We build packing machines for food plants and need an industrial AC servo motor for their feed and sealing axes. Customers keep common spares, so we buy under a yearly contract, and any motor delivered must fit any machine already in the field. Each motor drives a belt pulley or coupling directly. After a power cut it must know its position without a homing run. The machines are hosed down, stand in halls of up to 40 °C and often hold torque at standstill. They have their own holding brakes.

The machine offers a 95 mm bore and four tapped M8 holes on a 115 mm circle, with the screws put in from the motor's side. Pulleys need a 19 mm shaft, 40 mm long from the mounting face. Its keyway is 6 mm wide with a floor 15.4 mm from the far side, and its end has an M6 thread at least 16 mm deep. Existing cables come from above and end in bayonet plugs: four contacts for a 31.5 mm shell, eleven for a 25 mm shell. The drive reads sine, cosine and serial position signals, and a normally closed temperature contact.

| Need | Target or limit |
|---|---|
| Supply | 460 V drive |
| Torque at standstill | 2.7 N m continuous, 8.1 N m peak |
| Speed and output | 5,000 rpm, 1.0 kW |
| Side pull at mid-shaft | 167 N at full speed, 334 N at worst |
| Absolute position | over 4,096 turns |
| Protection | IP67 |
| Length behind mounting face | 270 mm at most |
| Width | 140 mm at most |
| Height above shaft axis, without cable plugs | 95 mm at most |
| Mass | 7.9 kg wanted, 10 kg at most |
| Volume | 3,000 a year |
| Works cost | €400 at most |

## Design

The machine fixes the flange and the shaft end, so my freedom lies behind the mounting face. The hardest case for heat is 2.7 N m at standstill in a closed case. For voltage it is 5,000 rpm, where 1.0 kW means 1.9 N m. For the shaft it is 334 N acting 20 mm in front of the mounting face.

**Torque from cheap magnets**

Rare-earth magnets would give about twice the field and a shorter motor. But 270 mm is generous, and €400 also has to buy an absolute encoder. I choose ferrite: four poles, each of three arcs 8 mm thick, on a steel sleeve. The rows are stepped by 5°, so three of them spread over the 15° slot pitch and smooth the cogging.

I estimate the fundamental field in the gap at 0.362 T. With a 56 mm bore and an 87 mm stack, a pole carries 0.362 × 0.056 × 0.087 / 2 = 0.88 mWb. Each phase has 4 × 92 = 368 turns and a winding factor of 0.956, with the stepped magnets included. That gives 3/√2 × 2 × 368 × 0.956 × 0.000882 = 1.32 N m an ampere cold, and 398 V between lines at 5,000 rpm. Ten per cent more turns would save current, but would generate 438 V and leave the drive 22 V. So 92 turns a coil stands.

Warm ferrite is weaker. At 100 °C I expect 1.11 N m an ampere, so stall takes 2.43 A and the peak 7.3 A. With an estimated 8.9 Ω a phase, stall heat is 3 × 2.43² × 8.9 = 158 W.

The stator has 174 stamped laminations of 0.5 mm, welded in four grooves. Its yoke is 4.5 mm behind the slots and 4.0 mm beside a keyway that locks the stack. It carries half a pole's flux: 0.44 mWb / (4.0 × 87 mm²) = 1.3 T from the magnets' fundamental alone. PEN film lines the slots and parts the phases in the end turns.

At full speed a 36 g magnet pulls outward with about 210 N, or 0.3 MPa on its bond. A 0.4 mm glass band is the second hold, and leaves 0.6 mm of air to the stator.

**A case that sheds heat and lets a key past**

An iron housing of this volume would weigh 2.2 × 7.2 / 2.7 = 5.9 kg and take the motor past 10 kg. A die-cast aluminium one would need a draft of about 1.5°, which over 175 mm leaves 4.6 mm a side to bore away. An extrusion in 6063-T6 has no draft and brings its fins with it. I saw it to length, then bore and mill it.

The stator is shrunk in with 0.09 mm. Aluminium outgrows steel by about 11 × 10⁻⁶ per kelvin, so that fit is gone after 0.09 / (95 × 11 × 10⁻⁶) = 86 K. A 4 mm dowel in a keyway along the stack therefore takes the torque: 8.1 N m at 47 mm is 172 N, or 14 MPa of shear.

Each corner of the housing is a concave channel, the way in for the key to the M8 screws. On the diagonal the metal reaches 59.2 mm from the axis, but the screws stand at 57.5 mm. A straight key can't enter, and a ball-end key is needed. A channel deep enough for a straight key would break into the rear tie screws, which sit on the same diagonals at 53.5 mm.

The front end bell is a gravity die casting in A356, because it joins a 9 mm flange to a thick bearing hub and side walls about 15 mm thick. Its four M5 tie screws enter from the mounting face, sunk 23 mm. So the motor must come off the machine before its front can be opened.

**Shaft and bearings**

A 6204 at the front is held both ways. A 6203 at the rear slides against a 70 N wave spring, since the case outgrows the shaft by about 159 × 11 × 10⁻⁶ × 80 = 0.14 mm. The bearing centres are 159 mm apart, so the front one carries 334 × 200 / 159 = 420 N at worst and 210 N running. Its catalogue rating is about 12.7 kN, so grease will set its life, not fatigue.

The C45 shaft bends most at the front bearing: 334 N × 41 mm = 13.7 N m. At the grinding relief beside it, 19.35 mm across, that is about 19 MPa, with 6 MPa of torsion at peak torque.

**Encoder, connectors and water**

I could bolt the encoder in a box behind a flat end shield, but the connectors need length behind the stator anyway. So the housing runs on over the encoder, and the rear end bell is a deep die-cast cup inside it. The bell's bearing hub reaches 5 mm into the rear end turns, which saves length. The encoder is bought, with 1,024 sine periods and a turn counter.

Connectors standing on the rails would reach 62 + 11.8 + 22.5 = 96.3 mm above the axis, over the limit. I mill a flat at 51 mm and put a die-cast connector block on it, and they end at 85.3 mm.

The phase leads rise through a bushed hole of their own. The encoder's wires pass through a window and a grommet with a 10 mm bore, which lets their 9 mm plug through. The thermal switch lies in the rear end turns, between two phases and against the film on the third.

O-rings seal both end bells and the cover, and flat gaskets the block and connectors. The shaft seal has its spring side outward, so that water presses the lip shut. A rubber flinger turns in front of it.

**Putting it together and opening it again**

The wound stator goes into the heated housing from the front, keyway over dowel, up to a 1 mm step. The rotor is pressed into the front bell with its bearings, and the two go in together. The leads are drawn up and the rear bell is fitted. Then come the earth terminal, the block and the connectors, whose encoder plug goes down to the rear. The encoder is mounted, aligned and plugged in under its cover, and the shaft seal and flinger follow. In service, four screws and two prising notches open the cover, and the seal comes out from the front.

**Against the brief**

- Machine, pulley and cable interfaces: sizes met, with a 95 mm pilot, 10 mm holes on 115 mm, a 19 × 40 mm shaft, a 6 mm keyway 15.4 mm from the far side, M6 16 mm deep, and 4 and 11 contacts in 31.5 and 25 mm shells. The j6 fits of pilot and shaft aren't in the model yet. Keying, pin order and serial protocol must be checked on your cables and drive.
- 2.7 N m at standstill: to be tested with a heat run in 40 °C air. The film in the slots and end turns is PEN, rated for 155 °C. PET would cost less, but is usually good for only about 130 °C continuously, and the switch opens at 140 °C, so an overload could ruin the insulation of a 460 V winding before anything trips. The run must hold the shaft where one phase makes two thirds of the heat, and show that the winding stays below 130 °C, so that the switch stays closed in normal work. That allows 90 K / 158 W = 0.57 K/W from winding to air, still to be worked out.
- 8.1 N m peak: to be tested, also cold, when ferrite is easiest to demagnetise.
- 5,000 rpm and 1.0 kW at 460 V: to be tested. Cold magnets leave only 62 V for the winding's own drop.
- Side pull: met. A notch factor of 3 turns 19 MPa in the shaft into 57, against about 250 for C45 in rotating bending, and the 420 N on the front bearing face a static rating of about 6.6 kN.
- Position over 4,096 turns: met by the encoder.
- IP67: to be tested. The lip runs at 5.2 m/s on grease alone, so its wear needs watching, and above 4 m/s its track must be hardened to 55 HRC, which the model lacks. Hosing calls for a jet test too, and for stainless outer screws instead of blackened ones.
- Length: met, 242.5 of 270 mm over the cover's screw heads.
- Width: met, 126.3 of 140 mm over the heads of the nameplate pins.
- Height: met, 85.3 of 95 mm.
- Mass: about 9.1 kg by estimate. Weighing must confirm the 10 kg limit; the wanted 7.9 kg is missed, which is the price of ferrite and its longer iron. Can you accept 9.1 kg? Rare-earth magnets would allow a shorter, lighter motor, but would weigh on the €400.
- 3,000 a year: an extrusion die and casting dies suit that number, but their cost per motor isn't worked out.
- €400: not costed; encoder, dies and labour must be priced before release. Ferrite, the extruded housing and the cast end parts serve it.

design.py (build123d, millimetres) builds the pieces and their assembly, and ends with product, the parts list, where each made piece names the folder of its shop programs. Its other words: bodies: what moves as one, the first standing still; joins: how the copies of a body hold; joints: a tree, each at 0 in the pose drawn; flexible: thin and springy; cables: drawn only; order: each copy with the way it comes from, and how far; show: about six seconds of the product at work; stands: false if it is held, hung or bolted down; mounted: what a wall, door or bench holds; in_place: wound, tied or threaded where it sits; yearly: how many are made in a year; spec: the ratings, loads, sizes and flows of such a product; drives: what moves each axis; tools: tool points with their payload. Part 1 of 2:

FILE: design.py
"""Brushless AC servo motor: 460 V, four ferrite poles, 2.7 N m at stall, 5000 rpm, multi-turn absolute encoder, IP67.

The motor's own frame has z along the shaft, from the mounting face toward the rear; y points up and x toward the nameplate.
A station (..._AT) is a distance behind the mounting face.
"""
import functools
import math

from build123d import *


# Outer section, common to front end bell and housing
WIDTH = 124
HALF = WIDTH / 2
CHANNEL_R = 28.5  # the concave corners, along which a ball-end key reaches the mounting bolts
RAIL = HALF - CHANNEL_R  # from the middle of a side to the outer edge of its rails
FIN_PITCH, GROOVES = 5.9, 7
FRAME = 108  # frame size, across the roots of the fins
FIN_TIP_AT, FIN_TIP, FIN_ROOT = HALF - 1, 2, 3

# Front end bell; flange, pilot and bolt holes to IEC 72-1 FF115
BELL_L = 55
FLANGE_T, FLANGE_R = 9, 20
BOLT_CIRCLE, BOLT_HOLE = 115, 10
PILOT_D, PILOT_H, PILOT_RIM_D, PILOT_DISH = 95, 3, 82, 0.8
GROOVE_W, GROOVE_DEEP, GROOVE_AT, GROOVE_RUN_OUT = 3.6, 5.5, 10, 4
WEB_FRONT, WEB_REAR, WEB_AT = 50, 58, 49  # the sloping web in each corner, measured on the diagonal
WEB_LEVEL = 19  # it starts level
# Behind each bolt hole a milled seat takes an ISO 7089 M8 washer, and a lane lets an ISO 4762 M8 x 25 start square in the machine
BOLT_SEAT_AT, BOLT_SEAT_W, LANE_W, LANE_END, LANE_CORNER = 8.7, 25, 17, 36, 4.2
LANE_FLOOR, LANE_FROM = (BOLT_CIRCLE - LANE_W) / 2, BOLT_SEAT_AT + 1
BELL_EDGE, BELL_ROUND = 1.5, 5
BELL_STOCK, BELL_DRAFT, BELL_CORNER = 1, 2, 2  # machining stock, draft and cast corners
ROOM_R, ROOM_FLOOR, HUB_R, BELL_RIB = 47, 4, 29.5, 4  # the hollow, and the bearing hub in it
SPIGOT_D, SPIGOT_L = 102, 7.5
SPIGOT_PLAY, COVER_PLAY = 0.06, 0.1
TIE_X, TIE_Y, TIE_SINK_D, TIE_SINK = 53.5, 25.5, 10.5, 23  # the second four holes in the flange
SEAL_D, SEAL_W, SEAL_AT, SEAL_MOUTH_D = 35, 7, 4, 41
FLINGER_D, FLINGER_BORE, FLINGER_T, FLINGER_AT = 33, 18.5, 1.5, 1.8

# Housing
HOUSING_L = 175
REAR_AT = BELL_L + HOUSING_L
EXTRUDED_BORE, REAR_BORE, STATOR_D = 91.5, 93, 95
REAR_SPIGOT_L = 9
PAD_Y = 51  # the flat under the connector block
WINDOW_X, WINDOW_AT, WINDOW_L, WINDOW_R, WINDOW_DEEP, LEAD_EDGE = (-16, 6), 201, 18, 5.5, 10, 1  # the way for the signal wires
BUSH_X, BUSH_BORE, BUSH_D, BUSH_L, BUSH_RIM_D, BUSH_RIM = 21, 10, 12, 15, 18, 1  # the phase leads have a hole of their own, lined by a bush
EARTH_X, EARTH_TURN = -25, 35
PLUG_D, PLUG_PITCH, PLUG_L, PLUG_DRILL = 7.9, 0.94, 6.4, 6.25  # inspection plugs, 1/16-27 NPT, with its tap drill
PLUG_SINK_D, PLUG_SINK, PLUG_FRONT_AT, PLUG_REAR_AT = 12, 8.5, 30, 158
CORD, CORD_GROOVE_W, CORD_GROOVE = 2, 2.7, 1.5  # O-rings, squeezed by a quarter

# Stator
STACK_AT, LAMINATIONS, LAMINATION_T = 66, 174, 0.5
STACK_L = LAMINATIONS * LAMINATION_T
STACK_END = STACK_AT + STACK_L
STATOR_BORE, SHRINK_FIT = 56, 0.09
SLOTS, TOOTH_W, SLOT_MOUTH, TOOTH_TIP = 24, 2.5, 2.2, 0.8
SLOT_ANGLE = 360 / SLOTS
SLOT_NECK, SLOT_FLOOR, VARNISH = 29.2, 43, 0.04
WELD_GROOVE_D = 3
LOCK_PIN_D, LOCK_PIN_L, LOCK_PIN_AT, LOCK_PIN_TIP = 4, 8, 78, 46.2  # a dowel under the nameplate stands into the bore, and the stack's keyway slides over it
LOCK_WAY_W, LOCK_WAY_FLOOR, LOCK_SINK_D = 4.1, 46, 5
LINER_T, LINER_OVER = 0.25, 3
LINER_L = STACK_L + 2 * LINER_OVER
WEDGE_T, WEDGE_CENTRE, WEDGE_TO = 0.35, 31.1, 33.3  # a U, whose back rests on the tooth tips and whose legs lap inside the liner
TURNS, WIRE_D = 92, 0.67  # 32.4 mm2 of copper a coil, which has 75 mm2 in its slot and 54 or more in the end turns
GROUP_ANGLE, BELT_ANGLE = 8 * SLOT_ANGLE, 2 * SLOT_ANGLE  # two coils, one round the other, span five and seven slots
PHASES = {"U": 0, "V": 120, "W": 240}  # where the group in the inner tier begins; the one in the outer tier lies opposite
TIERS = [(28.8, 36.6), (37.2, 44.5)]  # radii of the end turns
TIER_FROM, BRIDGE_FROM, TIER_TO, BELLY, CROWN_R = 7, 9, 25, 2.2, 2  # heights above the stack, and the rounding of the bridges
PHASE_GAP = TOOTH_W + 2 * (VARNISH + LINER_T)  # where no film lies between two phases, they keep this far apart
LEG_INSET = 3.1  # degrees: the same gap, where the coils lean out of their slots
FILM_T, FILM_PLAY, FILM_TO = 0.25, 0.03, TIER_TO + 2.5
SEPARATOR_ARC = 200  # degrees: two strips lap each other at both ends
JUMPER_D = 1.6  # over its glass sleeve
LACING_T, LACING_ANGLES = 0.4, range(30, 360, 60)
CAPSULE_L, SWITCH_W, SPLICE_W, SWITCH_ANGLE, STAR_ANGLE = 15, 7.5, 5, PHASES["V"], PHASES["W"]

# Rotor
POLES, MAGNET_ROWS, MAGNET_ARC, MAGNET_T, MAGNET_SKEW = 4, 3, 80, 8, 5
MAGNET_L = STACK_L / MAGNET_ROWS
SLEEVE_D, SLEEVE_BORE, BOND, BAND_T = 38, 24, 0.05, 0.4
MAGNET_R = SLEEVE_D / 2 + MAGNET_T
SLEEVE_PLAY = 0.04  # the sleeve is keyed and bonded
RING_T, RING_BORE = 6, 23.9  # shrunk on, and still tight at 120 C
RING_D = 51  # the rings are earthed metal, and keep their distance in air from the live end turns
KEY_W, KEY_H, KEY_L, KEY_IN_SHAFT, KEY_IN_HUB = 8, 7, 80, 4, 3.3  # DIN 6885; the key all but fills the sleeve's keyway, for balance

# Bearings as bore, outside, width and the inner ring's outside
FRONT_BEARING, FRONT_BEARING_AT = (20, 47, 14, 28.6), 14  # 6204, located
REAR_BEARING, REAR_BEARING_AT = (17, 40, 12, 24.4), 174  # 6203, sliding
BEARING_PRESS, BEARING_SLIDE = 0.01, 0.02
CREEP_CORD, CREEP_GROOVE_W, CREEP_GROOVE = 1.5, 2, 1.25  # an O-ring in each seat keeps the outer ring from creeping round when warm
HUB_AT = FRONT_BEARING_AT + FRONT_BEARING[2]
HUB_FACE = HUB_AT - 0.25  # the narrowest ring that ISO 492 allows still stands proud, and the screws spring the retainer over it; drawn flat
RETAINER_T, RETAINER_BORE, RETAINER_D, RETAINER_SCREW_R, RETAINER_EAR = 3, 40, 58, 31, 6.5
CIRCLIP_T, CIRCLIP_GROOVE_D, CIRCLIP_GROOVE_W = 1.2, 19, 1.3  # DIN 471
SPRING_H, SPRING_BITE = 1.9, 0.15  # 3.55 high when free, 70 N as fitted; drawn a little into both seats

# Shaft; its end to IEC 72-1, with the shoulder in the plane of the mounting face and not in the pilot's
SHAFT_D, SHAFT_OUT, SHAFT_CHAMFER = 19, 40, 1
KEYWAY_W, KEYWAY_FLOOR, KEYWAY_L, KEYWAY_ANGLE = 6, 15.4, 34, -55
SHAFT_BODY_D, COLLAR_D, REAR_BODY_D, NECK_D = 26, 30, 22, 15
STUB_D, STUB_AT, STUB_END, STUB_PLAY = 10, 193, 208, 0.02  # for the encoder
TRACK_UNDER = 0.05  # the front bearing passes over the seal track without touching it
RELIEF_W, RELIEF = 2, 0.3  # for the grinding wheel

# Rear end bell and encoder cover
REAR_FLANGE_D, REAR_FLANGE_T = 121, 5
DIE_STOCK, DIE_DRAFT, DIE_WALL, DIE_CORNER = 0.5, 1.5, 3, 0.8
CUP_R, CUP_FLOOR_AT, CUP_HOLE_D = 33.5, 191.5, 18  # the encoder's compartment
SPRING_SEAT_AT = REAR_BEARING_AT + REAR_BEARING[2] + SPRING_H
REAR_HUB_R, REAR_HUB_AT, REAR_SPIGOT_BORE = 24.5, 173, 84
REAR_TIE_R, COVER_SCREW_R, TETHER_SCREW_R = 53.5, 40.5, 29
GROMMET_AT, GROMMET_D, GROMMET_BORE = 202, 14, 10  # the encoder's plug passes through it
COVER_D, COVER_T, COVER_RISE, COVER_LIP_D, COVER_LIP = 94, 3.5, 1.5, 70, 7.5
COVER_AT = REAR_AT + REAR_FLANGE_T
NOTCH_W, NOTCH_H, NOTCH_L = 8, 1.5, 6  # two under the cover's rim, to prise it out of its O-ring
ENCODER_D, ENCODER_AT, ENCODER_END, ENCODER_HUB_D, ENCODER_SCREW_AT, TETHER_T = 50, 195, 226, 16, 215, 0.3
TETHER_LIFT = 1.5  # the tether's ears stand on two pads, so that its leaf gives either way as the motor warms
TETHER_AT = CUP_FLOOR_AT + TETHER_LIFT
SOCKET_Y, SOCKET_W, SOCKET_H, SOCKET_DEEP, ENCODER_PLUG_L = 14, 8, 4, 4, 6
WIRE_Y, WIRE_PITCH, WIRE_TIE_AT = 27, 1.2, 213  # the encoder's wires run forward over its body

# Connector block and connectors
BLOCK_AT, BLOCK_W, BLOCK_L, BLOCK_H, BLOCK_R = 196, 108, 62, 11.8, 2
BLOCK_ROOF, BLOCK_ROOM_W, BLOCK_ROOM_L, LAND_W, LEGS_APART = 8.3, 62, 52, 73, 71
BLOCK_SCREW_X, BLOCK_SCREW_Y, BLOCK_SINK, BLOCK_BOSS_R, FOOT_R = 29, 25, 4.5, 7.4, 3.8
LEG_GAP, WELL_FLOOR, LIP_L = 0.5, 3.8, 19
BLOCK_GASKET_W, BLOCK_GASKET_T, SEAT_DEEP, SEAT_CORNER = 70.6, 1.5, 1.2, 3  # squeezed by 20% when the feet stand on the housing
GASKET_T, GASKET_W, RECESS_DEEP, RECESS_W = 1, 2.5, 0.8, 4  # each connector's flange stands on bare metal, and squeezes a ring in a recess by 20%
POWER = dict(x=33, shell=31.5, base=39, screws=32, rear=24, pin=1.6)
FEEDBACK = dict(x=-18, shell=25, base=33, screws=26, rear=18, pin=1)
CONNECTOR_Y = PAD_Y + BLOCK_H
CONNECTOR_H, CONNECTOR_BASE_T, CONNECTOR_RING, BAYONET_AT, BAYONET_ANGLE = 22.5, 4.5, 10, 16.5, 40
CONTACT_AT, INSERT_FROM, INSERT_TO, CONTACT_L = 2, 5.5, 13, 18
POWER_PINS = [(-4, -4), (4, -4), (4, 4), (-4, 4)]  # U, W, V, earth
FEEDBACK_PINS = [(x, y) for y in (1.5, -1.5, -4.5) for x in (-3, 0, 3)] + [(-1.5, 4.5), (1.5, 4.5)]  # encoder and its screen, thermal switch

# Nameplate and label
PLATE_AT, PLATE_L, PLATE_H, PLATE_T, PLATE_R = 119, 91, 66, 0.5, 4
RIVET_ALONG, RIVET_UP, RIVET_D, RIVET_L, RIVET_HOLE_L = 77, 54, 3, 6, 7
LABEL_L, LABEL_H, LABEL_T, LABEL_R, LABEL_AT, LABEL_Y = 45, 24, 0.2, 3, 198, 48.5

# Threads as pitch and clearance hole; tapped holes as size, depth of thread and depth drilled
THREADS = {3: (0.5, 3.4), 4: (0.7, 4.5), 5: (0.8, 5.5), 6: (1, 6.6)}
DRILL_POINT = 140
TIE_TAP, REAR_TIE_TAP, BLOCK_TAP, EARTH_TAP = (5, 15, 18), (5, 13, 16), (4, 8, 9.5), (4, 7.5, 9)
RETAINER_TAP, COVER_TAP, TETHER_TAP, CONNECTOR_TAP = (4, 11, 13.5), (4, 9, 10.5), (3, 6.5, 7.5), (3, 6.2, 7.2)
SHAFT_END_TAP, STUB_TAP = (6, 16, 20), (4, 11, 14)

BOTTOM = (Align.CENTER, Align.CENTER, Align.MIN)
TOP = (Align.CENTER, Align.CENTER, Align.MAX)


def tan(degrees):
    return math.tan(math.radians(degrees))


def polar(r, degrees):
    return r * math.cos(math.radians(degrees)), r * math.sin(math.radians(degrees))


def around(r, count=4, start=45):
    return [polar(r, start + k * 360 / count) for k in range(count)]


def grid(x, y, wide, high):
    return [(x + i * wide / 2, y + j * high / 2) for i, j in ((1, 1), (-1, 1), (-1, -1), (1, -1))]


TIE_PLACES = [(TIE_X, TIE_Y), (-TIE_Y, TIE_X), (-TIE_X, -TIE_Y), (TIE_Y, -TIE_X)]
BLOCK_SCREWS = grid(0, 0, 2 * BLOCK_SCREW_X, 2 * BLOCK_SCREW_Y)
CONNECTOR_SCREWS = [place for c in (POWER, FEEDBACK) for place in grid(c["x"], 0, c["screws"], c["screws"])]
RIVETS = grid(0, 0, RIVET_ALONG, RIVET_UP)


def level(y, z, side=1):
    """A plane on the top (or the bottom) of the motor, looking outward."""
    return Plane(origin=(0, side * y, z), x_dir=(1, 0, 0), z_dir=(0, side, 0))


def flank(x, z):
    """A plane on the nameplate's side, looking outward, with x along the shaft."""
    return Plane(origin=(x, 0, z), x_dir=(0, 0, -1), z_dir=(1, 0, 0))


def section(points):
    """Half of the section of a round piece, from points as (radius, z)."""
    with BuildSketch(Plane.XZ) as half:
        Polygon(*points, align=None)
    return half.sketch


@functools.cache
def drilled_hole(d, deep):
    with BuildPart() as hole:
        revolve(section([(0, 0), (d / 2, 0), (d / 2, -deep), (0, -deep - d / 2 / tan(DRILL_POINT / 2))]), Axis.Z)
    return hole.part


@functools.cache
def tapped_hole(d, thread, deep):
    core = drilled_hole(d - THREADS[d][0], deep)
    with BuildPart() as hole:
        Cylinder(d / 2, thread, align=TOP)
        add(core)
    return hole.part


def spigot(d, play, length, way):
    """A spigot with its O-ring groove and lead-in, from its root outward along z (way 1) or against it (-1)."""
    r, root, land = (d - play) / 2, d / 2 - CORD_GROOVE, (length - CORD_GROOVE_W) / 2
    points = [(r, 0), (r, land), (root, land), (root, length - land), (r, length - land), (r, length - 0.8), (r - 0.5, length)]
    return [(x, way * z) for x, z in points]


# Front end bell

BELL_FACE = [(PILOT_D / 2, 0), (PILOT_D / 2, 0.5 - PILOT_H), (PILOT_D / 2 - 0.5, -PILOT_H)]
DISH = [(PILOT_RIM_D / 2, -PILOT_H), (PILOT_RIM_D / 2 - PILOT_DISH, PILOT_DISH - PILOT_H)]
SEAL_BORE = [(SEAL_MOUTH_D / 2, PILOT_DISH - PILOT_H), (SEAL_D / 2 + 0.4, -1.6), (SEAL_D / 2, -0.5), (SEAL_D / 2, SEAL_AT + SEAL_W), (SEAL_D / 2 - 2, SEAL_AT + SEAL_W)]
FRONT_SEAT = [(FRONT_BEARING[1] / 2 + 0.5, HUB_FACE), (FRONT_BEARING[1] / 2, HUB_FACE - 1), (FRONT_BEARING[1] / 2, FRONT_BEARING_AT), (RETAINER_BORE / 2, FRONT_BEARING_AT),
              (RETAINER_BORE / 2, FRONT_BEARING_AT - 1.5), (SEAL_D / 2 - 2, FRONT_BEARING_AT - 1.5)]
FRONT_SPIGOT = [(r, BELL_L + z) for r, z in spigot(SPIGOT_D, SPIGOT_PLAY, SPIGOT_L, 1)]
FRONT_CREEP_AT = FRONT_BEARING_AT + FRONT_BEARING[2] / 2


def bell_arm():
    """One side of the bell, between two corner pockets."""
    with BuildPart() as arm:
        for x in (20, HALF + 2):
            with BuildSketch(Plane.YZ.offset(x)):
                RectangleRounded(2 * (RAIL - 0.5 + (HALF - x) * tan(BELL_DRAFT)), BELL_L + 2 * BELL_STOCK, BELL_ROUND, align=(Align.CENTER, Align.MIN))
        loft()
    return arm.part


def bell_groove():
    """A cooling groove, open to the rear, that runs out short of the flange."""
    with BuildPart() as groove:
        for deep in (-1, GROOVE_DEEP):
            with BuildSketch(Plane.YZ.offset(HALF - deep)):
                with Locations((0, GROOVE_AT + GROOVE_RUN_OUT * deep / GROOVE_DEEP + BELL_L / 2)):
                    SlotOverall(BELL_L, GROOVE_W - 2 * deep * tan(7), rotation=90)
        loft()
    return groove.part


def bell_hollow():
    """The room inside the bell, round its bearing hub, screw bosses and ribs."""
    end, hub, lean = BELL_L + SPIGOT_L + BELL_STOCK, HUB_AT + BELL_STOCK, tan(BELL_DRAFT)
    seat, neck = FRONT_BEARING[1] / 2 - BELL_STOCK, SEAL_D / 2 - 2 - BELL_STOCK
    with BuildPart() as hollow:
        with BuildSketch(Plane.XZ) as half:
            Polygon((0, ROOM_FLOOR), (neck - 0.5, ROOM_FLOOR), (neck, FRONT_BEARING_AT + BELL_STOCK), (seat - 0.5, FRONT_BEARING_AT + BELL_STOCK), (seat, hub), (HUB_R, hub),
                    (HUB_R + (hub - ROOM_FLOOR) * lean, ROOM_FLOOR), (ROOM_R - (end - ROOM_FLOOR) * lean, ROOM_FLOOR), (ROOM_R, end), (0, end), align=None)
            fillet([v for v in half.vertices() if v.X > HUB_R and v.Y < hub], 2.5)
            fillet([v for v in half.vertices() if abs(v.X - seat + 0.5) < 0.01 or abs(v.X - neck + 0.5) < 0.01], BELL_CORNER)
        revolve(axis=Axis.Z)
        with Locations([(x, y, ROOM_FLOOR - 1) for x, y in around(RETAINER_SCREW_R)]):
            Cone(5.5 + (hub - ROOM_FLOOR) * lean, 5.5, hub - ROOM_FLOOR + 1, align=BOTTOM, mode=Mode.SUBTRACT)
        with BuildSketch(Plane.XY.offset(ROOM_FLOOR - 1)):
            with PolarLocations(ROOM_R - 5, 4, 45):
                Rectangle(16, BELL_RIB + 1)
        extrude(amount=HUB_AT - ROOM_FLOOR - 4, taper=BELL_DRAFT, mode=Mode.SUBTRACT)
    return hollow.part


@functools.cache
def front_bell_casting():
    rear, pilot = BELL_L + BELL_STOCK, -PILOT_H - BELL_STOCK
    arm, groove, hollow = bell_arm(), bell_groove(), bell_hollow()
    with BuildPart() as outline:
        with BuildSketch(Plane.XY.offset(-BELL_STOCK)):
            RectangleRounded(WIDTH, WIDTH, FLANGE_R)
        extrude(amount=rear + BELL_STOCK)
        chamfer(outline.edges().group_by(Axis.Z)[-1], BELL_EDGE + BELL_STOCK)
    with BuildPart() as bell:
        for z, size in ((-2 * BELL_STOCK, WIDTH + 4), (FLANGE_T, WIDTH + 4), (FLANGE_T + RAIL * tan(1), WIDTH + 4 - 2 * RAIL)):  # the flange, with draft on its back
            with BuildSketch(Plane.XY.offset(z)):
                Rectangle(size, size)
        loft(ruled=True)
        with PolarLocations(0, 4):
            add(arm)
        for z, web in ((FLANGE_T, WEB_FRONT), (WEB_LEVEL, WEB_FRONT), (WEB_AT, WEB_REAR), (rear + 1, WEB_REAR)):
            with BuildSketch(Plane.XY.offset(z)):
                Rectangle(2 * web, 2 * web, rotation=45)
        loft(ruled=True)
        add(outline.part, mode=Mode.INTERSECT)
        with PolarLocations(0, 4):
            with GridLocations(0, FIN_PITCH, 1, GROOVES):
                add(groove, mode=Mode.SUBTRACT)
        with Locations((0, 0, rear)):
            Cone(SPIGOT_D / 2 + BELL_STOCK + 0.3, SPIGOT_D / 2 + BELL_STOCK, SPIGOT_L, align=BOTTOM)
        with BuildSketch(Plane.XZ) as half:
            Polygon((0, 0), (HALF - 2, 0), (HALF - 2, -BELL_STOCK), (PILOT_D / 2 + BELL_STOCK + 0.2, -BELL_STOCK), (PILOT_D / 2 + BELL_STOCK, pilot), (0, pilot), align=None)
            fillet([v for v in half.vertices() if v.X < HALF - 3 and abs(v.Y + BELL_STOCK) < 0.01], BELL_CORNER)
        revolve(axis=Axis.Z)
        add(hollow, mode=Mode.SUBTRACT)
    return bell.part


def bolt_lane():
    """The washer's seat on the flange's back, and the lane for the bolt's head, open toward x."""
    with BuildPart() as lane:
        with BuildSketch(Plane.YZ.offset(LANE_FLOOR)):
            with Locations((0, BOLT_SEAT_AT + LANE_CORNER)):
                SlotOverall(BOLT_SEAT_W, 2 * LANE_CORNER)
            with Locations((0, LANE_FROM)):
                RectangleRounded(LANE_W, LANE_END - LANE_FROM, LANE_CORNER, align=(Align.CENTER, Align.MIN))
        extrude(amount=HALF)
    return lane.part


def make_front_end_bell():
    casting, retainer_hole, lane, end = front_bell_casting(), tapped_hole(*RETAINER_TAP), bolt_lane(), BELL_L + SPIGOT_L
    with BuildPart() as bell:
        add(casting)
        revolve(section([(WIDTH, 0), *BELL_FACE, (0, -PILOT_H), (0, -10), (WIDTH, -10)]), Axis.Z, mode=Mode.SUBTRACT)
        revolve(section([(WIDTH, BELL_L), *FRONT_SPIGOT, (0, end), (0, end + 5), (WIDTH, end + 5)]), Axis.Z, mode=Mode.SUBTRACT)
        hub_face = [(0, HUB_AT + 5), (RETAINER_SCREW_R + RETAINER_EAR, HUB_AT + 5), (RETAINER_SCREW_R + RETAINER_EAR, HUB_FACE)]
        revolve(section([*hub_face, *FRONT_SEAT, *SEAL_BORE[::-1], *DISH[::-1], (DISH[0][0], -10), (0, -10)]), Axis.Z, mode=Mode.SUBTRACT)
        with Locations((0, 0, FRONT_CREEP_AT)):
            Cylinder(FRONT_BEARING[1] / 2 + CREEP_GROOVE, CREEP_GROOVE_W, mode=Mode.SUBTRACT)
        with PolarLocations(0, 4, 45):
            add(lane, mode=Mode.SUBTRACT)
        with Locations(around(BOLT_CIRCLE / 2)):
            Cylinder(BOLT_HOLE / 2, FLANGE_T + 2, align=BOTTOM, mode=Mode.SUBTRACT)
        with Locations(Plane.XY.rotated((180, 0, 0))):
            with Locations([(x, -y) for x, y in TIE_PLACES]):
                CounterBoreHole(THREADS[5][1] / 2, TIE_SINK_D / 2, TIE_SINK, BELL_L + 1)
        with Locations([(x, y, HUB_FACE) for x, y in around(RETAINER_SCREW_R)]):
            add(retainer_hole, mode=Mode.SUBTRACT)
        with Locations(level(HALF, PLUG_FRONT_AT), level(HALF, PLUG_FRONT_AT, -1)):
            CounterBoreHole(PLUG_D / 2, PLUG_SINK_D / 2, PLUG_SINK, HALF - ROOM_R + 4)
    return bell.part


# Housing

HOUSING_BORE = [(SPIGOT_D / 2 + 0.5, 0), (SPIGOT_D / 2, 1.4), (SPIGOT_D / 2, SPIGOT_L + 0.5), (STATOR_D / 2 + 0.5, SPIGOT_L + 0.5), (STATOR_D / 2, SPIGOT_L + 2),
                (STATOR_D / 2, STACK_END - BELL_L), (REAR_BORE / 2, STACK_END - BELL_L)]
REAR_MOUTH = [(REAR_BORE / 2, HOUSING_L - 1.4), (REAR_BORE / 2 + 0.5, HOUSING_L)]
LOCK_SINK = HALF - FRAME / 2 + 0.3
PAD_FROM = BLOCK_AT - BLOCK_L / 2 - LEG_GAP - BELL_L


def fin_gaps():
    """The air between the two rails of one side."""
    root, reach = FRAME / 2, GROOVES * FIN_PITCH / 2
    with BuildSketch() as gaps:
        Polygon((root, FIN_ROOT / 2 - reach), (HALF + 2, FIN_TIP / 2 - reach - 0.2), (HALF + 2, reach - FIN_TIP / 2 + 0.2), (root, reach - FIN_ROOT / 2), align=None)
        with GridLocations(0, FIN_PITCH, 1, GROOVES - 1):
            Polygon((root, -FIN_ROOT / 2), (FIN_TIP_AT, -FIN_TIP / 2), (FIN_TIP_AT, FIN_TIP / 2), (root, FIN_ROOT / 2), align=None, mode=Mode.SUBTRACT)
        fillet(gaps.vertices().group_by(Axis.X)[0], 1.2)
        fillet(gaps.vertices().group_by(Axis.X)[-2], 0.7)
    return gaps.sketch


@functools.cache
def housing_profile():
    gaps = fin_gaps()
    with BuildSketch() as profile:
        Rectangle(WIDTH, WIDTH)
        with GridLocations(WIDTH, WIDTH, 2, 2):
            Circle(CHANNEL_R, mode=Mode.SUBTRACT)
        with PolarLocations(0, 4):
            add(gaps, mode=Mode.SUBTRACT)
        fillet([v for v in profile.vertices() if max(abs(v.X), abs(v.Y)) > HALF - 0.01], 0.6)
        Circle(EXTRUDED_BORE / 2, mode=Mode.SUBTRACT)
    return profile.sketch


def make_housing():
    profile, pad = housing_profile(), level(PAD_Y, BLOCK_AT - BELL_L)
    tie, rear_tie, block, earth = (tapped_hole(*size) for size in (TIE_TAP, REAR_TIE_TAP, BLOCK_TAP, EARTH_TAP))
    rivet = drilled_hole(RIVET_D, RIVET_HOLE_L)
    with BuildPart() as housing:
        extrude(profile, amount=HOUSING_L)
        revolve(section([(0, 0), *HOUSING_BORE, *REAR_MOUTH, (0, HOUSING_L)]), Axis.Z, mode=Mode.SUBTRACT)
        with Locations((0, PAD_Y, PAD_FROM)):
            Box(WIDTH, HALF, HOUSING_L, align=(Align.CENTER, Align.MIN, Align.MIN), mode=Mode.SUBTRACT)
        for rim, deep, taper in ((0, WINDOW_DEEP, 0), (LEAD_EDGE, LEAD_EDGE, 45)):  # the window, and its chamfer
            with BuildSketch(level(PAD_Y, WINDOW_AT - BELL_L)):
                with Locations((sum(WINDOW_X) / 2, 0)):
                    RectangleRounded(WINDOW_X[1] - WINDOW_X[0] + 2 * rim, WINDOW_L + 2 * rim, WINDOW_R + rim)
            extrude(amount=-deep, taper=taper, mode=Mode.SUBTRACT)
        with Locations(pad):
            with Locations((BUSH_X, 0)):
                Hole(BUSH_D / 2, BUSH_L)
            with Locations(BLOCK_SCREWS):
                add(block, mode=Mode.SUBTRACT)
            with Locations((EARTH_X, 0)):
                add(earth, mode=Mode.SUBTRACT)
        with Locations([Location((x, y, 0), (180, 0, 0)) for x, y in TIE_PLACES]):
            add(tie, mode=Mode.SUBTRACT)
        with Locations([(x, y, HOUSING_L) for x, y in around(REAR_TIE_R)]):
            add(rear_tie, mode=Mode.SUBTRACT)
        with Locations(level(HALF, PLUG_REAR_AT - BELL_L), level(HALF, PLUG_REAR_AT - BELL_L, -1)):
            CounterBoreHole(PLUG_D / 2, PLUG_SINK_D / 2, PLUG_SINK, HALF - ROOM_R + 4)
        with Locations(flank(HALF, PLATE_AT - BELL_L)):
            with Locations(RIVETS):
                add(rivet, mode=Mode.SUBTRACT)
        with Locations(flank(HALF, LOCK_PIN_AT - BELL_L)):
            CounterBoreHole(LOCK_PIN_D / 2, LOCK_SINK_D / 2, LOCK_SINK, HALF - LOCK_PIN_TIP)
    return housing.part


# Rear end bell: a flange with a deep cup, which holds the encoder inside and the bearing in its nose

CUP_FLOOR, SPRING_SEAT, REAR_HUB = CUP_FLOOR_AT - REAR_AT, SPRING_SEAT_AT - REAR_AT, REAR_HUB_AT - REAR_AT
REAR_SEAT_R = (REAR_BEARING[1] + BEARING_SLIDE) / 2
REAR_SEAT = [(REAR_SEAT_R + 0.4, REAR_HUB), (REAR_SEAT_R, REAR_HUB + 0.8), (REAR_SEAT_R, SPRING_SEAT), (CUP_HOLE_D / 2, SPRING_SEAT), (CUP_HOLE_D / 2, CUP_FLOOR)]
CREEP_AT = REAR_BEARING_AT + REAR_BEARING[2] / 2
REAR_SPIGOT = spigot(REAR_BORE, SPIGOT_PLAY, REAR_SPIGOT_L, -1)
COVER_SEAT = [(COVER_LIP_D / 2 + 0.5, REAR_FLANGE_T), (COVER_LIP_D / 2, REAR_FLANGE_T - 1.4), (COVER_LIP_D / 2, REAR_FLANGE_T - COVER_LIP - 0.5), (CUP_R, REAR_FLANGE_T - COVER_LIP - 2)]
TETHER_PLACES = around(TETHER_SCREW_R, 2, 0)
GROMMET_Y = CUP_R + (GROMMET_AT - CUP_FLOOR_AT) * tan(DIE_DRAFT) + DIE_WALL


@functools.cache
def rear_bell_casting():
    back, nose, floor, lean = REAR_FLANGE_T + DIE_STOCK, REAR_HUB - DIE_STOCK, SPRING_SEAT - DIE_STOCK, tan(DIE_DRAFT)
    rim, ring, seat, lip = REAR_FLANGE_D / 2, REAR_BORE / 2 + DIE_STOCK, REAR_SEAT_R - DIE_STOCK, -REAR_SPIGOT_L - DIE_STOCK
    cup = [(CUP_R + (back - CUP_FLOOR) * lean, back), (CUP_R, CUP_FLOOR)]
    wall = [(CUP_R + DIE_WALL - 0.1, floor), (CUP_R + DIE_WALL - CUP_FLOOR * lean, 0)]
    corners = [cup[1], (seat - 0.5, floor), (ring + 0.3, -DIE_STOCK)]
    with BuildPart() as bell:
        with BuildSketch(Plane.XZ) as half:
            Polygon((rim, back), *cup, (CUP_HOLE_D / 2 - DIE_STOCK - 0.3, CUP_FLOOR), (CUP_HOLE_D / 2 - DIE_STOCK, floor), (seat - 0.5, floor), (seat, nose),
                    (REAR_HUB_R - 0.4, nose), (REAR_HUB_R, floor), *wall, (REAR_SPIGOT_BORE / 2 - 0.5, 0), (REAR_SPIGOT_BORE / 2, lip), (ring, lip), (ring + 0.3, -DIE_STOCK),
                    (rim - 0.2, -DIE_STOCK), align=None)
            fillet([v for v in half.vertices() if abs(v.Y) < 0.01 or (abs(v.Y - floor) < 0.01 and v.X > seat)], 1.5)
            fillet([v for v in half.vertices() if (round(v.X, 3), round(v.Y, 3)) in [(round(x, 3), round(z, 3)) for x, z in corners]], DIE_CORNER)
        revolve(axis=Axis.Z)
        with Locations([(x, y, 1) for x, y in around(COVER_SCREW_R)]):
            Cone(4.2, 4.6, REAR_SPIGOT_L - 0.5, align=TOP)
        with Locations([(x, y, back) for x, y in around(COVER_SCREW_R)]):  # cored leads for the tapped holes
            Cone(1.25, 1.55, 8.5, align=TOP, mode=Mode.SUBTRACT)
        with BuildSketch(Plane.XY.offset(SPRING_SEAT + 1)):  # ribs between hub and floor, and the bosses for the tether
            with PolarLocations(TETHER_SCREW_R - 2, 2):
                RectangleRounded(11.2, 7.2, 1.5)
            with PolarLocations(REAR_HUB_R + 4, 4, 45):
                RectangleRounded(12, DIE_WALL + 0.4, 1)
        extrude(amount=-5, taper=3)
        with BuildSketch(Plane.XY.offset(CUP_FLOOR + TETHER_LIFT)):  # the tether's pads
            with PolarLocations(TETHER_SCREW_R + 1, 2):
                RectangleRounded(10, 8, 2)
        extrude(amount=-TETHER_LIFT - 1, taper=-5)
    return bell.part


def make_rear_end_bell():
    casting, cover, tether = rear_bell_casting(), tapped_hole(*COVER_TAP), tapped_hole(*TETHER_TAP)
    nose = [(REAR_HUB_R + 1, REAR_HUB - 5), (REAR_HUB_R + 1, REAR_HUB)]
    inside = [*COVER_SEAT[::-1], (WIDTH, REAR_FLANGE_T), (WIDTH, 10), (0, 10)]
    with BuildPart() as bell:
        add(casting)
        revolve(section([(0, REAR_HUB - 5), *nose, *REAR_SEAT, *inside]), Axis.Z, mode=Mode.SUBTRACT)
        revolve(section([(WIDTH, 0), *REAR_SPIGOT, (REAR_SPIGOT_BORE / 2 - 1, -REAR_SPIGOT_L), (REAR_SPIGOT_BORE / 2 - 1, -15), (WIDTH, -15)]), Axis.Z, mode=Mode.SUBTRACT)
        with Locations((0, 0, CREEP_AT - REAR_AT)):
            Cylinder(REAR_BEARING[1] / 2 + CREEP_GROOVE, CREEP_GROOVE_W, mode=Mode.SUBTRACT)
        with Locations([(x, y, REAR_FLANGE_T) for x, y in around(REAR_TIE_R)]):
            Hole(THREADS[5][1] / 2, REAR_FLANGE_T)
        with Locations([(x, y, REAR_FLANGE_T) for x, y in around(COVER_SCREW_R)]):
            add(cover, mode=Mode.SUBTRACT)
        with Locations([(x, y, CUP_FLOOR + TETHER_LIFT) for x, y in TETHER_PLACES]):
            add(tether, mode=Mode.SUBTRACT)
        with Locations(level(GROMMET_Y, GROMMET_AT - REAR_AT)):
            Cylinder(GROMMET_D / 2, 12, mode=Mode.SUBTRACT)
    return bell.part


def pry_notches():
    with BuildPart() as notches:
        with BuildSketch(Plane.XY.offset(NOTCH_H)):
            with PolarLocations(COVER_D / 2, 2, 90):
                RectangleRounded(2 * NOTCH_L, NOTCH_W, 1.5)
        extrude(amount=-COVER_T, taper=-10)
        fillet(notches.edges().group_by(Axis.Z)[-1], 0.6)
    return notches.part


@functools.cache
def cover_casting():
    lip, rim, inner, notches = COVER_LIP_D / 2, COVER_D / 2, COVER_LIP_D / 2 - CORD_GROOVE - DIE_WALL, pry_notches()
    with BuildPart() as cover:
        with BuildSketch(Plane.XZ) as half:
            Polygon((0, COVER_RISE), (inner, COVER_RISE), (inner + 0.6, -COVER_LIP), (lip + DIE_STOCK - 0.2, -COVER_LIP), (lip + DIE_STOCK, -DIE_STOCK), (rim, -DIE_STOCK),
                    (rim - 0.3, COVER_T), (lip + 1, COVER_T), (lip - 2, COVER_RISE + DIE_WALL), (0, COVER_RISE + DIE_WALL), align=None)
            fillet([v for v in half.vertices() if v.X > 1 and v.Y > 1], 1.2)
            fillet([v for v in half.vertices() if abs(v.Y + DIE_STOCK) < 0.01 and v.X < rim], DIE_CORNER)
        revolve(axis=Axis.Z)
        with Locations([(x, y, -DIE_STOCK) for x, y in around(COVER_SCREW_R)]):  # cored screw holes
            Cone(THREADS[4][1] / 2 + 0.25, THREADS[4][1] / 2, COVER_T + DIE_STOCK, align=BOTTOM, mode=Mode.SUBTRACT)
        add(notches, mode=Mode.SUBTRACT)
    return cover.part


COVER_SPIGOT = spigot(COVER_LIP_D, COVER_PLAY, COVER_LIP, -1)


def make_encoder_cover():
    casting = cover_casting()
    with BuildPart() as cover:
        add(casting)
        revolve(section([(COVER_D, 0), *COVER_SPIGOT, (COVER_D, -COVER_LIP)]), Axis.Z, mode=Mode.SUBTRACT)
    return cover.part


# Connector block: a saddle on the housing's flat, z up from its four feet

def block_wells():
    """The seats of the two connectors and the counterbores of the block's screws."""
    top = BLOCK_H + DIE_STOCK
    with BuildPart() as wells:
        for c, floor in ((POWER, WELL_FLOOR), (FEEDBACK, BLOCK_ROOF - 1)):
            with Locations((c["x"], 0, floor)):
                Cone(c["rear"] / 2 + 0.1, c["rear"] / 2 + 0.1 + (top - floor) * tan(3), top - floor, align=BOTTOM)
        with Locations([(x, y, top) for x, y in BLOCK_SCREWS]):
            Cone(3.7, 4, BLOCK_SINK + DIE_STOCK, align=TOP)
    return wells.part


def block_pockets():
    """The room for the leads and the hollows of the legs, round the bosses."""
    leg = (BLOCK_W - LEGS_APART) / 2 - DIE_WALL - 1.2
    with BuildPart() as pockets:
        with BuildSketch(Plane.XY.offset(-1)):
            RectangleRounded(BLOCK_ROOM_W, BLOCK_ROOM_L, 3)
        extrude(amount=BLOCK_ROOF + 1, taper=3)
        with BuildSketch(Plane.XY.offset(BLOCK_ROOF)):
            with GridLocations(LEGS_APART + leg + 1.4, 0, 2, 1):
                RectangleRounded(leg, BLOCK_L - 2 * DIE_WALL - 2, 2)
        extrude(amount=-CHANNEL_R, taper=-DIE_DRAFT)
        fillet(pockets.edges().group_by(Axis.Z)[-1], DIE_CORNER)
        with Locations([(x, y, -2) for x, y in BLOCK_SCREWS]):
            Cone(BLOCK_BOSS_R - 0.1, BLOCK_BOSS_R + 0.5, BLOCK_H, align=BOTTOM, mode=Mode.SUBTRACT)
        with Locations([(x, y, 2) for x, y in CONNECTOR_SCREWS]):
            Cone(3, 3.5, BLOCK_ROOF, align=BOTTOM, mode=Mode.SUBTRACT)
        with BuildSketch(Plane.XY.offset(-DIE_STOCK)):  # wall and floor of the power connector's well, where it overhangs the land
            with Locations((POWER["x"], 0)):
                Circle(POWER["rear"] / 2 + DIE_WALL - 0.5)
            Rectangle(BLOCK_ROOM_W + 4, BLOCK_L, mode=Mode.SUBTRACT)
        extrude(amount=BLOCK_ROOF + 1, taper=-3, mode=Mode.SUBTRACT)
    return pockets.part


def between_feet(wide, long, clear):
    """The cross that lies between the four feet, and keeps clear of them by so much."""
    x, y = BLOCK_SCREW_X - FOOT_R - clear, BLOCK_SCREW_Y - FOOT_R - clear
    with BuildSketch() as cross:
        RectangleRounded(wide, 2 * y, SEAT_CORNER)
        Rectangle(2 * x, long)
        fillet([v for v in cross.vertices() if math.hypot(abs(v.X) - x, abs(v.Y) - y) < 0.01], FOOT_R + clear)
    return cross.sketch


@functools.cache
def block_casting():
    wells, pockets, seat = block_wells(), block_pockets(), between_feet(LAND_W, WIDTH, DIE_STOCK)
    with BuildPart() as block:
        with BuildSketch(Plane.XY.offset(BLOCK_H + DIE_STOCK)):
            RectangleRounded(BLOCK_W, BLOCK_L, BLOCK_R)
        extrude(amount=-CHANNEL_R - 2, taper=1)
        with BuildSketch(Plane.XZ):  # the legs follow the housing's channels
            with Locations((0, -DIE_STOCK)):
                Rectangle(WIDTH, CHANNEL_R, align=(Align.CENTER, Align.MAX))
            with Locations((HALF, HALF - PAD_Y), (-HALF, HALF - PAD_Y)):
                Circle(CHANNEL_R - LEG_GAP, mode=Mode.SUBTRACT)
        extrude(amount=BLOCK_L, both=True, mode=Mode.SUBTRACT)
        extrude(seat, amount=SEAT_DEEP - DIE_STOCK, both=True, mode=Mode.SUBTRACT)
        add(pockets, mode=Mode.SUBTRACT)
        add(wells, mode=Mode.SUBTRACT)
        with Locations([(x, y, -DIE_STOCK) for x, y in BLOCK_SCREWS]):
            Cone(THREADS[4][1] / 2 + 0.4, THREADS[4][1] / 2, BLOCK_H - BLOCK_SINK + DIE_STOCK, align=BOTTOM, mode=Mode.SUBTRACT)
    return block.part


LIP_X = BLOCK_ROOM_W / 2 - (WELL_FLOOR + 1) * tan(3)  # where the floor of the power connector's well ends over the room


def make_connector_block():
    casting, hole, seat = block_casting(), tapped_hole(*CONNECTOR_TAP), between_feet(LAND_W, WIDTH, 0)
    with BuildPart() as block:
        add(casting)
        with Locations((0, 0, BLOCK_H)):
            Box(WIDTH, WIDTH, 2, align=BOTTOM, mode=Mode.SUBTRACT)
        Box(LAND_W, WIDTH, 2, align=TOP, mode=Mode.SUBTRACT)
        extrude(seat, amount=SEAT_DEEP, mode=Mode.SUBTRACT)
        for c in (POWER, FEEDBACK):
            with Locations((c["x"], 0, BLOCK_H)):
                Cylinder(c["rear"] / 2 + RECESS_W, RECESS_DEEP, align=TOP, mode=Mode.SUBTRACT)
        with BuildSketch(Plane.XY.offset(WELL_FLOOR)):  # the chamfer on the lip, under the leads
            with Locations((LIP_X - LEAD_EDGE / 2, 0)):
                SlotCenterToCenter(LIP_L, 3 * LEAD_EDGE, rotation=90)
        extrude(amount=-1.2 * LEAD_EDGE, taper=45, mode=Mode.SUBTRACT)
        with Locations([(x, y, BLOCK_H) for x, y in CONNECTOR_SCREWS]):
            add(hole, mode=Mode.SUBTRACT)
    return block.part


@functools.cache
def block_gasket_outline():
    with BuildSketch() as opening:
        Rectangle(BLOCK_ROOM_W, BLOCK_ROOM_L)
        with Locations(BLOCK_SCREWS):
            Circle(BLOCK_BOSS_R, mode=Mode.SUBTRACT)
        fillet(opening.vertices(), 2)
    cross = between_feet(BLOCK_GASKET_W, BLOCK_L, 0.3)
    with BuildSketch() as outline:
        add(cross)
        add(opening.sketch, mode=Mode.SUBTRACT)
    return outline.sketch


def make_block_gasket():
    outline = block_gasket_outline()
    with BuildPart() as gasket:
        extrude(outline, amount=BLOCK_GASKET_T)
    return gasket.part


# Nameplate and label

def make_nameplate():
    with BuildPart() as plate:
        with BuildSketch():
            RectangleRounded(PLATE_L, PLATE_H, PLATE_R)
            with Locations(RIVETS):
                Circle(THREADS[3][1] / 2, mode=Mode.SUBTRACT)
        extrude(amount=PLATE_T)
    return plate.part


def make_label():
    with BuildPart() as label:
        with BuildSketch():
            RectangleRounded(LABEL_L, LABEL_H, LABEL_R)
        extrude(amount=LABEL_T)
    return label.part


# Stator

def slot_half_width(r, inset=0):
    return r * tan(SLOT_ANGLE / 2) - (TOOTH_W / 2 + inset) / math.cos(math.radians(SLOT_ANGLE / 2))


SLOT_LEAN = math.sin(math.radians(SLOT_ANGLE / 2))
SLOT_R = (SLOT_FLOOR * SLOT_LEAN - TOOTH_W / 2) / (1 + SLOT_LEAN)  # the round floor, tangent to both teeth
SLOT_CENTRE = SLOT_FLOOR - SLOT_R
SLOT_TIP = [(STATOR_BORE / 2 - 1.5, SLOT_MOUTH / 2), (STATOR_BORE / 2 + TOOTH_TIP, SLOT_MOUTH / 2), (SLOT_NECK, slot_half_width(SLOT_NECK))]


def slot_room(start, inset=0):
    """A slot along x from start to its round floor, less inset on the flanks and the floor."""
    (x, y), wide = polar(SLOT_R - inset, 90 + SLOT_ANGLE / 2), slot_half_width(start, inset)
    with BuildSketch() as room:
        with BuildLine():
            Polyline((SLOT_CENTRE + x, y), (start, wide), (start, -wide), (SLOT_CENTRE + x, -y))
            ThreePointArc((SLOT_CENTRE + x, -y), (SLOT_FLOOR - inset, 0), (SLOT_CENTRE + x, y))
        make_face()
    return room.sketch


def slot_punch():
    room = slot_room(SLOT_NECK)
    with BuildSketch() as punch:
        Polygon(*[(x, -y) for x, y in SLOT_TIP], *SLOT_TIP[::-1], align=None)
        add(room)
    return punch.sketch


WELD_GROOVES = around(STATOR_D / 2)
SLOT_ANGLES = [(k + 0.5) * SLOT_ANGLE for k in range(SLOTS)]


def make_lamination():
    punch = slot_punch()
    with BuildPart() as lamination:
        with BuildSketch():
            Circle((STATOR_D + SHRINK_FIT) / 2)
            Circle(STATOR_BORE / 2, mode=Mode.SUBTRACT)
            with PolarLocations(0, SLOTS, SLOT_ANGLES[0]):
                add(punch, mode=Mode.SUBTRACT)
            with Locations(WELD_GROOVES):
                Circle(WELD_GROOVE_D / 2, mode=Mode.SUBTRACT)
            with Locations((LOCK_WAY_FLOOR, 0)):
                RectangleRounded(LOCK_WAY_W, LOCK_WAY_W, 0.3, align=(Align.MIN, Align.CENTER), mode=Mode.SUBTRACT)
        extrude(amount=LAMINATION_T)
    return lamination.part


LINED, LINER_FROM = VARNISH + LINER_T, SLOT_NECK + VARNISH  # the liner's inside, from the iron; its edges lie under the teeth's shoulders
WEDGE_R = WEDGE_CENTRE * SLOT_LEAN - TOOTH_W / 2 - LINED


def make_slot_liner():
    outer, inner = slot_room(LINER_FROM, VARNISH), slot_room(SLOT_NECK, LINED)
    with BuildPart() as liner:
        with BuildSketch():
            add(outer)
            add(inner, mode=Mode.SUBTRACT)
        extrude(amount=LINER_L)
    return liner.part


def wedge_room(inset, to):
    """What the wedge's outside encloses as far as to, less inset."""
    (x, y), wide = polar(WEDGE_R - inset, 90 + SLOT_ANGLE / 2), slot_half_width(to, LINED + inset)
    with BuildSketch() as room:
        with BuildLine():
            Polyline((WEDGE_CENTRE + x, -y), (to, -wide), (to, wide), (WEDGE_CENTRE + x, y))
            ThreePointArc((WEDGE_CENTRE + x, y), (WEDGE_CENTRE - WEDGE_R + inset, 0), (WEDGE_CENTRE + x, -y))
        make_face()
    return room.sketch


def make_slot_wedge():
    outer, inner = wedge_room(0, WEDGE_TO), wedge_room(WEDGE_T, WEDGE_TO + 1)
    with BuildPart() as wedge:
        with BuildSketch():
            add(outer)
            add(inner, mode=Mode.SUBTRACT)
        extrude(amount=LINER_L)
    return wedge.part


def coil_side():
    """The room that liner and wedge leave in a slot."""
    lined, cupped = slot_room(WEDGE_TO + VARNISH, LINED), wedge_room(WEDGE_T, WEDGE_TO + 1)
    with BuildSketch() as side:
        add(lined)
        add(cupped)
    return side.sketch


def coil_group(tier):
    """Two coils, one round the other, that begin on the x axis; z = 0 is the middle of the stack."""
    (r0, r1), side, end = TIERS[tier], coil_side(), Plane.XZ.shift_origin((0, 0, STACK_L / 2))
    with BuildPart() as leg:  # two coil sides leave their slots, join, and lean into their tier
        with BuildSketch(end) as profile:
            Polygon((r1, TIER_FROM), (r1, TIER_TO), (r0, TIER_TO), (r0, TIER_FROM), align=None)
            fillet(profile.vertices().group_by(Axis.Y)[-1], CROWN_R)
        revolve(axis=Axis.Z, revolution_arc=BELT_ANGLE)
        with PolarLocations(0, 2, 0, BELT_ANGLE, endpoint=True):
            Box(STATOR_D, PHASE_GAP, 2 * STACK_L, mode=Mode.SUBTRACT)
        with BuildSketch(end.rotated((0, 0, LEG_INSET))):
            Polygon((SLOT_NECK, LINER_OVER), (SLOT_FLOOR, LINER_OVER), (r1, TIER_FROM), (r0, TIER_FROM), align=None)
        revolve(axis=Axis.Z, revolution_arc=BELT_ANGLE - 2 * LEG_INSET)
        with BuildSketch():
            with PolarLocations(0, 2, SLOT_ANGLES[0], SLOT_ANGLE, endpoint=True):
                add(side)
        extrude(amount=LINER_L / 2)
    with BuildPart() as group:
        with BuildSketch(end.rotated((0, 0, SLOT_ANGLE))) as bridge:
            with BuildLine():
                Polyline((r0, BRIDGE_FROM + BELLY), (r0, TIER_TO), (r1, TIER_TO), (r1, BRIDGE_FROM + BELLY))
                ThreePointArc((r1, BRIDGE_FROM + BELLY), ((r0 + r1) / 2, BRIDGE_FROM), (r0, BRIDGE_FROM + BELLY))
            make_face()
            fillet(bridge.vertices().group_by(Axis.Y)[-1], CROWN_R)
        revolve(axis=Axis.Z, revolution_arc=GROUP_ANGLE - BELT_ANGLE)
        with PolarLocations(0, 2, 0, GROUP_ANGLE - BELT_ANGLE, endpoint=True):
            add(leg.part)
        mirror(about=Plane.XY)
    return group.part


# The sleeved jumper from the inner group over the separator to the outer group, as radius, angle and height above the crown
JUMPER = [(33, 95, -1.5), (34, 99, 2), (36.8, 106, 3.8), (39.2, 114, 2), *[(39.4, a, 1) for a in range(124, 180, 13)], (39.6, 184, 0.9), (40, 192, -1.5)]


@functools.cache
def phase_coils():
    inner, outer = coil_group(0), coil_group(1)
    with BuildPart() as phase:
        with BuildLine() as way:
            Spline([(*polar(r, a), STACK_L / 2 + TIER_TO + z) for r, a, z in JUMPER])
        with BuildSketch(Plane(way.line @ 0, z_dir=way.line % 0)):
            Circle(JUMPER_D / 2)
        sweep()
        add(inner)
        add(outer, rotation=(0, 0, 180))
    return phase.part


def winding(phase):
    """Two groups in series, one in each tier, wound the same way round: with the poles between them they make four."""
    coils = phase_coils()
    with BuildPart() as turns:
        add(coils, rotation=(0, 0, PHASES[phase]))
    return turns.part


def make_winding_u():
    return winding("U")


def make_winding_v():
    return winding("V")


def make_winding_w():
    return winding("W")


SEPARATOR_RADII, SEPARATOR_W = [TIERS[0][1] + FILM_PLAY, TIERS[1][0] - FILM_PLAY - FILM_T], FILM_TO - TIER_FROM
WRAP_R, WRAP_W = TIERS[1][1] + FILM_PLAY, FILM_TO - LINER_OVER


def film(r, wide):
    return section([(r, 0), (r + FILM_T, 0), (r + FILM_T, wide), (r, wide)])


def separator(r):
    edge = film(r, SEPARATOR_W)
    with BuildPart() as strip:
        revolve(edge, Axis.Z, SEPARATOR_ARC)
    return strip.part


def make_inner_separator():
    return separator(SEPARATOR_RADII[0])

def make_outer_separator():
    return separator(SEPARATOR_RADII[1])


def make_end_turn_wrap():
    # its ends are lapped and sealed; drawn as a plain ring
    edge = film(WRAP_R, WRAP_W)
    with BuildPart() as wrap:
        revolve(edge, Axis.Z)
    return wrap.part


def make_lacing():
    """A loop of tape round both tiers and their films, through the gap between two legs."""
    inner, outer, wide = TIERS[0][0], WRAP_R + FILM_T, 2.8
    with BuildPart() as loop:
        with BuildSketch(Plane.XZ.rotated((0, 0, -wide / 2))):
            with Locations(((inner + outer) / 2, LINER_OVER + WRAP_W / 2)):
                RectangleRounded(outer - inner + 2 * LACING_T, WRAP_W + 2 * LACING_T, LACING_T + 0.1)
                Rectangle(outer - inner, WRAP_W, mode=Mode.SUBTRACT)
        revolve(axis=Axis.Z, revolution_arc=wide)
    return loop.part


def capsule(wide):
    """In its sleeve, which fills the gap between two groups; its leads leave at z = 0."""
    with BuildPart() as body:
        Box(wide, PHASE_GAP, CAPSULE_L, align=TOP)
        fillet(body.edges().filter_by(Axis.Z), 0.8)
    return body.part


def make_thermal_switch():
    return capsule(SWITCH_W)


def make_star_splice():
    return capsule(SPLICE_W)


# Rotor

SEAT_R, ROTOR_R, REAR_JOURNAL_R = (FRONT_BEARING[0] + BEARING_PRESS) / 2, (SLEEVE_BORE - SLEEVE_PLAY) / 2, (REAR_BEARING[0] + BEARING_PRESS) / 2
TRACK_R, STUB_R = (FRONT_BEARING[0] - TRACK_UNDER) / 2, (STUB_D - STUB_PLAY) / 2
COLLAR_AT, ROTOR_END, JOURNAL_END = STACK_AT - RING_T, STACK_END + RING_T, REAR_BEARING_AT + REAR_BEARING[2]
SHAFT_FRONT = [(SHAFT_D / 2 - SHAFT_CHAMFER, -SHAFT_OUT), (SHAFT_D / 2, SHAFT_CHAMFER - SHAFT_OUT), (SHAFT_D / 2, 0), (TRACK_R - 0.1, 0), (TRACK_R, 0.4), (TRACK_R, FRONT_BEARING_AT - 1),
               (SEAT_R, FRONT_BEARING_AT - 0.5), (SEAT_R, HUB_AT), (SHAFT_BODY_D / 2 - 0.5, HUB_AT), (SHAFT_BODY_D / 2, HUB_AT + 0.5), (SHAFT_BODY_D / 2, COLLAR_AT - 7), (COLLAR_D / 2, COLLAR_AT - 5)]
SHAFT_REAR = [(STUB_R - 0.5, STUB_END), (STUB_R, STUB_END - 0.5), (STUB_R, STUB_AT), (NECK_D / 2, STUB_AT), (NECK_D / 2, JOURNAL_END + 2), (REAR_JOURNAL_R, JOURNAL_END), (REAR_JOURNAL_R, REAR_BEARING_AT),
              (REAR_BODY_D / 2, REAR_BEARING_AT), (REAR_BODY_D / 2, ROTOR_END + 3), (ROTOR_R, ROTOR_END), (ROTOR_R, COLLAR_AT), (COLLAR_D / 2, COLLAR_AT)]
# grooves as root radius, station and width: the circlip's, then the reliefs at the four ground shoulders
SHAFT_GROOVES = [(CIRCLIP_GROOVE_D / 2, FRONT_BEARING_AT - CIRCLIP_GROOVE_W, CIRCLIP_GROOVE_W), (SHAFT_D / 2 - RELIEF, -RELIEF_W, RELIEF_W), (TRACK_R - RELIEF, HUB_AT - RELIEF_W, RELIEF_W),
                 (SLEEVE_BORE / 2 - RELIEF, COLLAR_AT, RELIEF_W), (REAR_BEARING[0] / 2 - RELIEF, REAR_BEARING_AT, RELIEF_W)]
KEY_AT, KEY_FLOOR = STACK_AT + STACK_L / 2, SLEEVE_BORE / 2 - KEY_IN_SHAFT


def make_shaft():
    end_hole, stub_hole = tapped_hole(*SHAFT_END_TAP), tapped_hole(*STUB_TAP)
    with BuildPart() as shaft:
        revolve(section([(0, -SHAFT_OUT), *SHAFT_FRONT, *SHAFT_REAR[::-1], (0, STUB_END)]), Axis.Z)
        for r, at, wide in SHAFT_GROOVES:
            revolve(section([(r, at), (r + 2, at), (r + 2, at + wide), (r, at + wide)]), Axis.Z, mode=Mode.SUBTRACT)
        with BuildSketch(flank(KEYWAY_FLOOR - SHAFT_D / 2, -SHAFT_OUT)):  # the output keyway runs out through the end
            SlotOverall(2 * KEYWAY_L, KEYWAY_W)
        with BuildSketch(flank(KEY_FLOOR, KEY_AT)):
            SlotOverall(KEY_L, KEY_W)
        extrude(amount=KEY_H, mode=Mode.SUBTRACT)
        with Locations(Location((0, 0, -SHAFT_OUT), (180, 0, 0))):
            add(end_hole, mode=Mode.SUBTRACT)
            Cone(2.5, 3.5, 1, align=TOP, mode=Mode.SUBTRACT)
        with Locations((0, 0, STUB_END)):
            add(stub_hole, mode=Mode.SUBTRACT)
            Cone(1.5, 2.5, 1, align=TOP, mode=Mode.SUBTRACT)
    return shaft.part


def make_rotor_sleeve():
    with BuildPart() as sleeve:
        with BuildSketch():
            Circle(SLEEVE_D / 2)
            Circle(SLEEVE_BORE / 2, mode=Mode.SUBTRACT)
        extrude(amount=STACK_L)
        chamfer(sleeve.edges().filter_by(GeomType.CIRCLE), 0.5)
        Box(SLEEVE_BORE / 2 + KEY_IN_HUB, KEY_W, STACK_L, align=(Align.MIN, Align.CENTER, Align.MIN), mode=Mode.SUBTRACT)
    return sleeve.part


def make_balance_ring():
    with BuildPart() as ring:
        with BuildSketch():
            Circle(RING_D / 2)
            Circle(RING_BORE / 2, mode=Mode.SUBTRACT)
        extrude(amount=RING_T)
        chamfer(ring.edges().filter_by(GeomType.CIRCLE), 0.5)
    return ring.part


def rotor_arc(angle):
    r = SLEEVE_D / 2 + BOND
    with BuildPart() as arc:
        revolve(section([(r, 0), (MAGNET_R, 0), (MAGNET_R, MAGNET_L), (r, MAGNET_L)]), Axis.Z, angle)
    return arc.part


def make_magnet():
    return rotor_arc(MAGNET_ARC)


def make_pole_filler():
    return rotor_arc(360 / POLES - MAGNET_ARC)


def make_rotor_band():
    with BuildPart() as band:
        revolve(section([(MAGNET_R + 0.02, 0), (MAGNET_R + BAND_T, 0), (MAGNET_R + BAND_T, STACK_L), (MAGNET_R + 0.02, STACK_L)]), Axis.Z)
    return band.part


def make_flinger():
    with BuildPart() as flinger:
        with BuildSketch():
            Circle(FLINGER_D / 2)
            Circle(FLINGER_BORE / 2, mode=Mode.SUBTRACT)
        extrude(amount=FLINGER_T)
    return flinger.part


@functools.cache
def retainer_outline():
    with BuildSketch() as outline:
        Circle(RETAINER_D / 2)
        with Locations(around(RETAINER_SCREW_R)):
            Circle(RETAINER_EAR)
        fillet([v for v in outline.vertices() if abs(math.hypot(v.X, v.Y) - RETAINER_D / 2) < 0.01 and abs(v.Y) > 1], 3)
        Circle(RETAINER_BORE / 2, mode=Mode.SUBTRACT)
        with Locations(around(RETAINER_SCREW_R)):
            Circle(THREADS[4][1] / 2, mode=Mode.SUBTRACT)
    return outline.sketch


def make_bearing_retainer():
    outline = retainer_outline()
    with BuildPart() as retainer:
        extrude(outline, amount=RETAINER_T)
    return retainer.part


# Bought parts

def make_inner_ring(bore, outside, wide, split):
    with BuildPart() as ring:
        revolve(section([(bore / 2, 0), (split / 2, 0), (split / 2, wide), (bore / 2, wide)]), Axis.Z)
        chamfer(ring.edges().filter_by(GeomType.CIRCLE).sort_by(SortBy.RADIUS)[:2], 0.6)
    return ring.part


def make_outer_ring(bore, outside, wide, split):
    """With its balls and shields."""
    r, race = split / 2 + 0.05, outside / 2 - (split - bore) / 2
    with BuildPart() as ring:
        revolve(section([(r, 0.3), (race, 0.3), (race, 0), (outside / 2, 0), (outside / 2, wide), (race, wide), (race, wide - 0.3), (r, wide - 0.3)]), Axis.Z)
        chamfer(ring.edges().filter_by(GeomType.CIRCLE).sort_by(SortBy.RADIUS)[-2:], 0.6)
    return ring.part
